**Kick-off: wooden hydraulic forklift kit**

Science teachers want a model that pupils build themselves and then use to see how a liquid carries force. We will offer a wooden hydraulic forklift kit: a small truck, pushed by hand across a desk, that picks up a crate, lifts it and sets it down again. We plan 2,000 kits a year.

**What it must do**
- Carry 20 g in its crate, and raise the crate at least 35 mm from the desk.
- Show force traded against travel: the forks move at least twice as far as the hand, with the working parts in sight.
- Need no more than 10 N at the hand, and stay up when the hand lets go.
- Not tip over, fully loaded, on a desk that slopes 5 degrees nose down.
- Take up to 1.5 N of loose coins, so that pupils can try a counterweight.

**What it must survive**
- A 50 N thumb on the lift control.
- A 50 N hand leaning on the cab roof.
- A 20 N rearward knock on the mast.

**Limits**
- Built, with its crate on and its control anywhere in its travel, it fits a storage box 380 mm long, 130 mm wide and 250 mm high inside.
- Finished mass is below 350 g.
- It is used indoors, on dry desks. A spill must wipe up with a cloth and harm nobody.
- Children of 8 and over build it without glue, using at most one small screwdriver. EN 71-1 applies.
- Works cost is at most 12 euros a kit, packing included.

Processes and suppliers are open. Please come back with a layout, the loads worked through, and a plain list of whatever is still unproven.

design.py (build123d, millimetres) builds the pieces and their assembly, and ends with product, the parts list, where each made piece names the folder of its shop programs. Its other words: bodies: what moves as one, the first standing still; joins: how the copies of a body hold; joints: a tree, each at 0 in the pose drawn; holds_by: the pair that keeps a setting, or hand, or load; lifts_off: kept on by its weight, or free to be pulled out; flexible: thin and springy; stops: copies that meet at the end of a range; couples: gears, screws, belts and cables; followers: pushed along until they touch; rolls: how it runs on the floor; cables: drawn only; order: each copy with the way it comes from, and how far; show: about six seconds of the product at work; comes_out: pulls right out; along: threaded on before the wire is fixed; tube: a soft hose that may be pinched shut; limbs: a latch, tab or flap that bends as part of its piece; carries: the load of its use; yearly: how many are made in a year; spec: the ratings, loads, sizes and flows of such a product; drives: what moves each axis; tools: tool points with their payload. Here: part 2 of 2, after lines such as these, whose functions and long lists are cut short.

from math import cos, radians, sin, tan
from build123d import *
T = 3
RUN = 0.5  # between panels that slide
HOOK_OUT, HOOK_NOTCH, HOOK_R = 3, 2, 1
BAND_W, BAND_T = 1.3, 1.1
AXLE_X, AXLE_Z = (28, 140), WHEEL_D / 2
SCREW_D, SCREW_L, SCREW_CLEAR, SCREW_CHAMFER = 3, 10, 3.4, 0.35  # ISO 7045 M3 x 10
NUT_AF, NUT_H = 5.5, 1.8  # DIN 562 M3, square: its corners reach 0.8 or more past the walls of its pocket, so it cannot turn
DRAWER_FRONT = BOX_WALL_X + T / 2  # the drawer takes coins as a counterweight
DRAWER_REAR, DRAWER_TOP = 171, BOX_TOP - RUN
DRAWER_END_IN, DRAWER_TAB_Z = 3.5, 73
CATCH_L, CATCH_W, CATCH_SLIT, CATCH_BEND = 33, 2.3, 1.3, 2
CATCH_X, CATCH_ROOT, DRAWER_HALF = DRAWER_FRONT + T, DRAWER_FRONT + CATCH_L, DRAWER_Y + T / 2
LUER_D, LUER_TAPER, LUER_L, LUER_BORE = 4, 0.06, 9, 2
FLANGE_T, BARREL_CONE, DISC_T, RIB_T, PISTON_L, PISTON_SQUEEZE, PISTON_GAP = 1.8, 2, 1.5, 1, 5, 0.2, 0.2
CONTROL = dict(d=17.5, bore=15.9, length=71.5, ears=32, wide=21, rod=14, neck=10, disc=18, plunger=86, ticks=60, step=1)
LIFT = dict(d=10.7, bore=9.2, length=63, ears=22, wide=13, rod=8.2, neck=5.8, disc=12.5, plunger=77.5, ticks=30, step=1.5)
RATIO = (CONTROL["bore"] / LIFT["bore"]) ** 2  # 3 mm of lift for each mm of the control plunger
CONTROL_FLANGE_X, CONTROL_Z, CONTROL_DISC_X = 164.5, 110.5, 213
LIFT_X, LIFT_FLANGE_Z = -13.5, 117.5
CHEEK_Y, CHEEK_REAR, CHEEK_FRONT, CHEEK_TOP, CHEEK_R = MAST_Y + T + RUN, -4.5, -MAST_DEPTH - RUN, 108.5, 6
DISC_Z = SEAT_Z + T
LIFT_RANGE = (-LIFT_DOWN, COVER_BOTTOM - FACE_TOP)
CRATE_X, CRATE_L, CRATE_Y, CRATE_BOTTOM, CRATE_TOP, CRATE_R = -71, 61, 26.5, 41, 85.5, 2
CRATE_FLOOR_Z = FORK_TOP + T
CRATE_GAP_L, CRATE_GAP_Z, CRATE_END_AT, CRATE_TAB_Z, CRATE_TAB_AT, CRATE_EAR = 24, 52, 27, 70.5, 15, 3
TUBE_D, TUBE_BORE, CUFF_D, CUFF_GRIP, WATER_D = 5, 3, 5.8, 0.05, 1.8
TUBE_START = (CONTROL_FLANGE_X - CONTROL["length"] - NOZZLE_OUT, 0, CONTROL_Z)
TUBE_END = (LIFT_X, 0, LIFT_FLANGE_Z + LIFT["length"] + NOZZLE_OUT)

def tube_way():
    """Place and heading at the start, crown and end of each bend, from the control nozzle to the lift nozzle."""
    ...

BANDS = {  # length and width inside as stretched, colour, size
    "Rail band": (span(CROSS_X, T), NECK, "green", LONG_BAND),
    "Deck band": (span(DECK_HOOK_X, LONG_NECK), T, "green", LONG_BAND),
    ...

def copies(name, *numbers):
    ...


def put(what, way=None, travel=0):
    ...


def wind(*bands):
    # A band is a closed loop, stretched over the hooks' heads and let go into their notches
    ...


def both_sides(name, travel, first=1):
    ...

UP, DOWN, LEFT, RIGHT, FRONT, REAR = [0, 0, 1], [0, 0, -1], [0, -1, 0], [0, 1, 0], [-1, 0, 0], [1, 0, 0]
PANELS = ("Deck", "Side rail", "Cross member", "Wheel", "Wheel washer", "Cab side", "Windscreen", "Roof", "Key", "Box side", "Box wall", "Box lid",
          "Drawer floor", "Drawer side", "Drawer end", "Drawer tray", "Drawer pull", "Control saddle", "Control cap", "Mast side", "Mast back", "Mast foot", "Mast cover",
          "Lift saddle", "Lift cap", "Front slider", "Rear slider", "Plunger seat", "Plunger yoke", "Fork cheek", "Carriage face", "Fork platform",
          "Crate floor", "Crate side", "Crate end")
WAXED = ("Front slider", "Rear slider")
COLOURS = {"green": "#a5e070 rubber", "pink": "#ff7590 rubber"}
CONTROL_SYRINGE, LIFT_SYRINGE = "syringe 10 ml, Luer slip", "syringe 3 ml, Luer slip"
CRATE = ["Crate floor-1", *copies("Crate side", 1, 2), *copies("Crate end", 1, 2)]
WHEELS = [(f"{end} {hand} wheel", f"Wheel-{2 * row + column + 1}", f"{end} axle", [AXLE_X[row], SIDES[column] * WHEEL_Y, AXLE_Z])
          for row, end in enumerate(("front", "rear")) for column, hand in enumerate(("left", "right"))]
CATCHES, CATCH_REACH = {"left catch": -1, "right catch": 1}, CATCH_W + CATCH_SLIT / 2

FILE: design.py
HOOKS_IN_BAND = {
    "Rail band-1": copies("Cross member", 1, 2), "Rail band-2": copies("Cross member", 1, 2), "Deck band-1": ["Side rail-1"], "Deck band-2": ["Side rail-2"],
    "Roof band-1": copies("Cab side", 1, 2), "Lid band-1": copies("Box side", 1, 2), "Cover band-1": copies("Mast side", 1, 2),
    "Control saddle band-1": copies("Control saddle", 1, 2, 3), "Control cap band-1": copies("Control saddle", 1, 2, 3),
    "Lift saddle band-1": copies("Lift saddle", 1, 2, 3), "Lift cap band-1": copies("Lift saddle", 1, 2, 3),
    "Mast band-1": ["Mast back-1"], "Mast band-2": ["Mast back-1"], "Face band-1": copies("Fork cheek", 1, 2),
    "Cheek band-1": ["Front slider-1", "Rear slider-1"], "Cheek band-2": ["Front slider-1", "Rear slider-1"],
}
PUSH = -CRATE_BOTTOM / RATIO  # the control plunger's stroke that sets the crate on the table
CRATE_HOME = CRATE_X + CRATE_END_AT + T / 2 - (CHEEK_FRONT - T - HOOK_OUT)  # the crate against the carriage's hooks
BACK_OFF = 70  # the truck backs this far to draw its forks out

product = {
    "name": "Hydraulic forklift kit",
    "yearly": 2000,
    "pieces": {
        **{name: {"folder": name.lower().replace(" ", "_"), "material": "MDF", "finish": "waxed MDF" if name in WAXED else "MDF"} for name in PANELS},
        "Axle": {"folder": "axle", "material": "stainless steel 304", "finish": "stainless steel"},
        "Collar": {"folder": "collar", "material": "TPU", "finish": "#e8323f plastic"},
        "Screw": {"bought": "ISO7045 M3x10"},
        "Nut": {"bought": "square nut DIN 562 M3", "material": "steel", "finish": "zinc steel", "grams": 0.35,
                "threads": [{"male": False, "d": SCREW_D, "pitch": 0.5, "from": [0, 0, 0], "to": [0, 0, NUT_H]}]},
        "Control barrel": {"bought": CONTROL_SYRINGE, "material": "PP", "finish": "clear", "grams": 3.5},
        "Control plunger": {"bought": CONTROL_SYRINGE, "material": "PP", "finish": "#e6e9ea plastic", "grams": 2.2},
        "Control piston": {"bought": CONTROL_SYRINGE, "material": "TPE", "finish": "#14b48c rubber", "grams": 0.8},
        "Lift barrel": {"bought": LIFT_SYRINGE, "material": "PP", "finish": "clear", "grams": 1.6},
        "Lift plunger": {"bought": LIFT_SYRINGE, "material": "PP", "finish": "#e6e9ea plastic", "grams": 1.1},
        "Lift piston": {"bought": LIFT_SYRINGE, "material": "TPE", "finish": "#14b48c rubber", "grams": 0.3},
        "Tube": {"bought": "soft PVC hose 3 x 5, 270 long", "material": "PVC", "finish": "#ccee10 plastic", "flexible": True, "tube": TUBE_D, "grams": 4.2},
        **{name: {"bought": f"rubber band {flat} x {BAND_W}, {colour} ({name.lower()})", "material": "rubber NR", "finish": COLOURS[colour]}
           for name, (*_, colour, flat) in BANDS.items()},
    },
    "bodies": {
        "frame": ["Deck-1"],
        "carriage": ["Front slider-1", "Rear slider-1", "Plunger seat-1", "Plunger yoke-1", "Lift plunger-1", "Lift piston-1", *copies("Fork cheek", 1, 2),
                     "Carriage face-1", "Fork platform-1", *copies("Cheek band", 1, 2), "Face band-1"],
        "crate": CRATE,
        "plunger": ["Control plunger-1", "Control piston-1"],
        "front axle": ["Axle-1", *copies("Wheel washer", 1, 2), *copies("Collar", 1, 2)],
        "rear axle": ["Axle-2", *copies("Wheel washer", 3, 4), *copies("Collar", 3, 4)],
        **{name: [wheel] for name, wheel, *_ in WHEELS},
        "drawer": ["Drawer floor-1", *copies("Drawer side", 1, 2), *copies("Drawer end", 1, 2), "Drawer tray-1", "Drawer pull-1"],
    },
    "joins": [
        # The bands have no knot: stretched to between 1.3 and 3.3 times their length, they hold by their own pull
        *[[band_copy, hooked, "tie"] for band_copy, hooks in HOOKS_IN_BAND.items() for hooked in hooks],
        *[[f"Collar-{n}", f"Axle-{(n + 1) // 2}", "press"] for n in (1, 2, 3, 4)],
        # Pressed tabs only keep panels together: the loads of crate, drawer and carriage pass across them, through closed slots.
        *[[inner, side, "press"] for side in copies("Crate side", 1, 2) for inner in ("Crate floor-1", "Crate end-1", "Crate end-2")],
        *[[end, outer, "press"] for end in copies("Drawer end", 1, 2) for outer in ("Drawer floor-1", "Drawer tray-1", "Drawer side-1", "Drawer side-2")],
        *[[fork, "Fork platform-1", "press"] for fork in copies("Fork cheek", 1, 2)],
        ["Drawer pull-1", "Drawer end-2", "press"],
        *[[plate, slider, "press"] for plate in ("Plunger seat-1", "Plunger yoke-1") for slider in ("Front slider-1", "Rear slider-1")],
        *[["Mast foot-1", side, "press"] for side in copies("Mast side", 1, 2)],
        *[[side, "Deck-1", "press"] for side in (*copies("Mast side", 1, 2), *copies("Box side", 1, 2))],
        *[[nut, f"Key-{n}", "press"] for n in (1, 2, 3, 4) for nut in copies("Nut", n, n + 4)],
        ["Tube-1", "Control barrel-1", "press"], ["Tube-1", "Lift barrel-1", "press"],
    ],
    "joints": [
        # The lift's stops end the control plunger's travel through the water; pulled on against the suction, it meets its barrel's ring.
        {"name": "plunger", "type": "slide", "on": "frame", "moves": "plunger", "at": [CONTROL_FLANGE_X, 0, CONTROL_Z], "axis": REAR,
         "range": [end / RATIO for end in LIFT_RANGE], "holds_by": ["Control piston-1", "Control barrel-1"]},
        {"name": "lift", "type": "slide", "on": "frame", "moves": "carriage", "at": [LIFT_X, 0, DISC_Z], "axis": UP,
         "range": list(LIFT_RANGE), "holds_by": ["Lift piston-1", "Lift barrel-1"]},
        {"name": "front axle", "type": "hinge", "on": "frame", "moves": "front axle", "at": [AXLE_X[0], 0, AXLE_Z], "axis": RIGHT},
        {"name": "rear axle", "type": "hinge", "on": "frame", "moves": "rear axle", "at": [AXLE_X[1], 0, AXLE_Z], "axis": RIGHT},
        *[{"name": name, "type": "hinge", "on": axle, "moves": name, "at": at, "axis": RIGHT} for name, _, axle, at in WHEELS],
        # The crate only lies on the platform; in the last millimetre of the descent it stays on the table while the forks go on
        {"name": "crate", "type": "slide", "on": "carriage", "moves": "crate", "at": [CRATE_X, 0, CRATE_FLOOR_Z], "axis": FRONT,
         "range": [CRATE_HOME, BACK_OFF], "comes_out": True, "lifts_off": True},
        {"name": "drawer", "type": "slide", "on": "frame", "moves": "drawer", "at": [DRAWER_REAR, 0, DRAWER_TAB_Z], "axis": REAR,
         "range": [0, DRAWER_REAR - DRAWER_FRONT], "comes_out": True, "holds_by": ["Drawer floor-1", "Box side-1"]},
    ],
    "limbs": [{"name": name, "of": "Drawer floor-1", "at": [CATCH_ROOT, side * (DRAWER_HALF - CATCH_W / 2), 0], "axis": [0, 0, side], "range": [0, CATCH_BEND],
               "box": [[DRAWER_FRONT - RUN, side * DRAWER_HALF - CATCH_REACH, -RUN], [CATCH_ROOT, side * DRAWER_HALF + CATCH_REACH, T + RUN]]}
              for name, side in CATCHES.items()],
    "followers": [{"joint": name, "between": [name, f"Box side-{n}"], "toward": -1} for n, name in enumerate(CATCHES, 1)],
    "stops": [
        {"joint": "lift", "at": LIFT_RANGE[0], "between": ["Front slider-1", "Mast side-1"]},
        {"joint": "lift", "at": LIFT_RANGE[1], "between": ["Carriage face-1", "Mast cover-1"]},
        {"joint": "crate", "at": CRATE_HOME, "between": ["Crate end-2", "Fork cheek-1"]},
        {"joint": "drawer", "at": 0, "between": ["Drawer floor-1", "Box wall-1"]},
    ],
    "couples": [{"follows": "lift", "drive": "plunger", "ratio": RATIO, "cable": True}],
    "drives": [{"joint": "lift", "by": ["Lift barrel-1", "Lift plunger-1"], "rated": 1.7, "peak": 5.3, "speed": 60, "brake": False}],
    "cables": [{"d": WATER_D, "finish": "clear", "through": [
        ["plunger", [CONTROL_DISC_X - CONTROL["plunger"] - BARREL_CONE / 2, 0, CONTROL_Z], FRONT],
        ["frame", TUBE_START, FRONT],
        *[["frame", list(point), list(heading)] for bend in tube_way() for point, heading in bend],
        ["frame", TUBE_END, DOWN],
        ["carriage", [LIFT_X, 0, DISC_Z + LIFT["plunger"] + BARREL_CONE / 2], DOWN]]}],
    "rolls": {"along": FRONT, "wheels": [[name, wheel] for name, wheel, *_ in WHEELS]},
    "tools": [{"on": "Fork platform-1", "at": [CRATE_X, 0, CRATE_FLOOR_Z], "payload_kg": 0.02}],
    "carries": [{"on": ["Crate floor-1"], "newtons": 0.2}],
    "order": [
        put(copies("Cross member", 1, 2)), *both_sides("Side rail", 10), wind("Rail band-1", "Rail band-2"),
        put("Deck-1", UP, 10), wind("Deck band-1", "Deck band-2"),
        {"group": "lid", "steps": [put("Box lid-1"), put(copies("Control saddle", 1, 2, 3), UP, 10), wind("Control saddle band-1")]},
        {"group": "box", "steps": [put("Box wall-1"), *both_sides("Box side", 10), put("@lid", UP, 12), wind("Lid band-1")]},
        put("@box", UP, 20),
        *[{"group": f"key {n}", "steps": [put(f"Key-{n}"), put(copies("Nut", n, n + 4), DOWN, 6)]} for n in (1, 2, 3, 4)],
        # The circuit is filled, bled, closed and wiped dry at the sink, away from the board, and is not opened again.
        {"group": "circuit", "steps": [put(["Control barrel-1", "Control plunger-1", "Control piston-1"]), put("Tube-1", FRONT, 15),
                                       put(["Lift barrel-1", "Lift plunger-1", "Lift piston-1"], DOWN, 15)]},
        {"group": "lift cradle", "steps": [put("Mast back-1"), put(copies("Lift saddle", 1, 2, 3), FRONT, 10), wind("Lift saddle band-1")]},
        {"group": "sliders", "steps": [put("Front slider-1"), put("Plunger seat-1", REAR, 10), put("Plunger yoke-1", REAR, 25), put("Rear slider-1", REAR, 10)]},
        {"group": "mast", "steps": [
            put("@circuit"), {"put": ["@lift cradle"], "path": [[22, 0, 0], [0, 45, 0]]}, put("Lift cap-1", FRONT, 15), wind("Lift cap band-1"),
            put("@sliders", FRONT, 30), put("Mast side-1", LEFT, 12), wind("Mast band-1"),
            put("Mast foot-1", RIGHT, 45), put("Mast side-2", RIGHT, 12), wind("Mast band-2"),
            *both_sides("Fork cheek", 10), wind("Cheek band-1", "Cheek band-2"),
            {"put": ["Carriage face-1"], "path": [[-7, 0, 0], [0, 0, 6], [-70, 0, 0]]}, wind("Face band-1"),
            put("Fork platform-1", UP, 175), put("Mast cover-1", FRONT, 75), wind("Cover band-1")]},
        {"group": "cab", "steps": [put("Windscreen-1"), *both_sides("Cab side", 10), put("Roof-1", UP, 10), wind("Roof band-1")]},
        # The control syringe passes through the windscreen; the front keys tie the cab to the mast, and the two then stand by themselves.
        {"group": "mast and cab", "steps": [put("@mast"), {"put": ["@cab"], "path": [[50, 0, -12], [170, 0, 0]]}, put("@key 1", LEFT, 55), put("@key 2", RIGHT, 20)]},
        {"put": ["@mast and cab"], "path": [[0, 0, 7], [-3, 0, 0], [0, 0, 110]]},
        put(copies("Screw", 1, 2, 5, 6), DOWN, 50),
        put("@key 3", LEFT, 55), put("@key 4", RIGHT, 35), put(copies("Screw", 3, 4, 7, 8), DOWN, 50),
        put("Control cap-1", UP, 105), wind("Control cap band-1"),
        put(copies("Axle", 1, 2), LEFT, 115),
        *[put(copies(name, n, n + 2), way, 20) for name in ("Wheel washer", "Wheel", "Collar") for n, way in ((1, LEFT), (2, RIGHT))],
        {"group": "drawer", "steps": [put("Drawer end-2"), put("Drawer pull-1", FRONT, 15), put("Drawer tray-1", FRONT, 10),
                                      put("Drawer end-1", FRONT, 10), *both_sides("Drawer side", 10), put("Drawer floor-1", DOWN, 10)]},
        put("@drawer", REAR, 105),
        {"group": "crate", "steps": [put("Crate side-1"), put("Crate floor-1", RIGHT, 10), put(copies("Crate end", 1, 2), RIGHT, 60), put("Crate side-2", RIGHT, 10)]},
        put("@crate", FRONT, 75),
    ],
    "show": [
        {"move": {"roll": BACK_OFF}, "seconds": 1},
        {"move": {"plunger": PUSH}, "seconds": 1.4},
        {"move": {"roll": 0, "crate": BACK_OFF}, "seconds": 1},
        {"move": {"roll": BACK_OFF, "crate": 0}, "seconds": 1},
        {"move": {"plunger": 0}, "seconds": 1.4},
        {"move": {"roll": 0}, "seconds": 1},
    ],
    "spec": {
        "grams": 300,  # estimated from the panels' areas
        "work": [{"drive": "plunger", "by": "finger", "out": "lift", "travel": LIFT_RANGE[1] - LIFT_RANGE[0], "newtons": 0.2}],
        # A thumb's full force on the plunger, a hand that leans on the roof, a knock on the mast, and a drawer full of coins
        "loads": [{"joint": "plunger", "newtons": 50}, {"on": "Roof-1", "newtons": 50, "way": DOWN}, {"on": "Mast cover-1", "newtons": 20, "way": REAR},
                  {"on": "Drawer tray-1", "newtons": 1.5, "way": DOWN}],
        # The lift works at 0.3 bar; that thumb, with the forks on their stop, makes 2.5 bar and pushes a tube end with 4 N.
        # Stretched by 40 % over 120 mm2 of cone, the end holds about 25 N new, and 8 N after it has crept.
        "flows": [{"of": "water", "bar": 2.5, "in": [CONTROL_FLANGE_X - CONTROL["length"] + T, 0, CONTROL_Z],
                   "out": [LIFT_X, 0, LIFT_FLANGE_Z + LIFT["length"] - T], "bore": LUER_BORE}],
    },
}
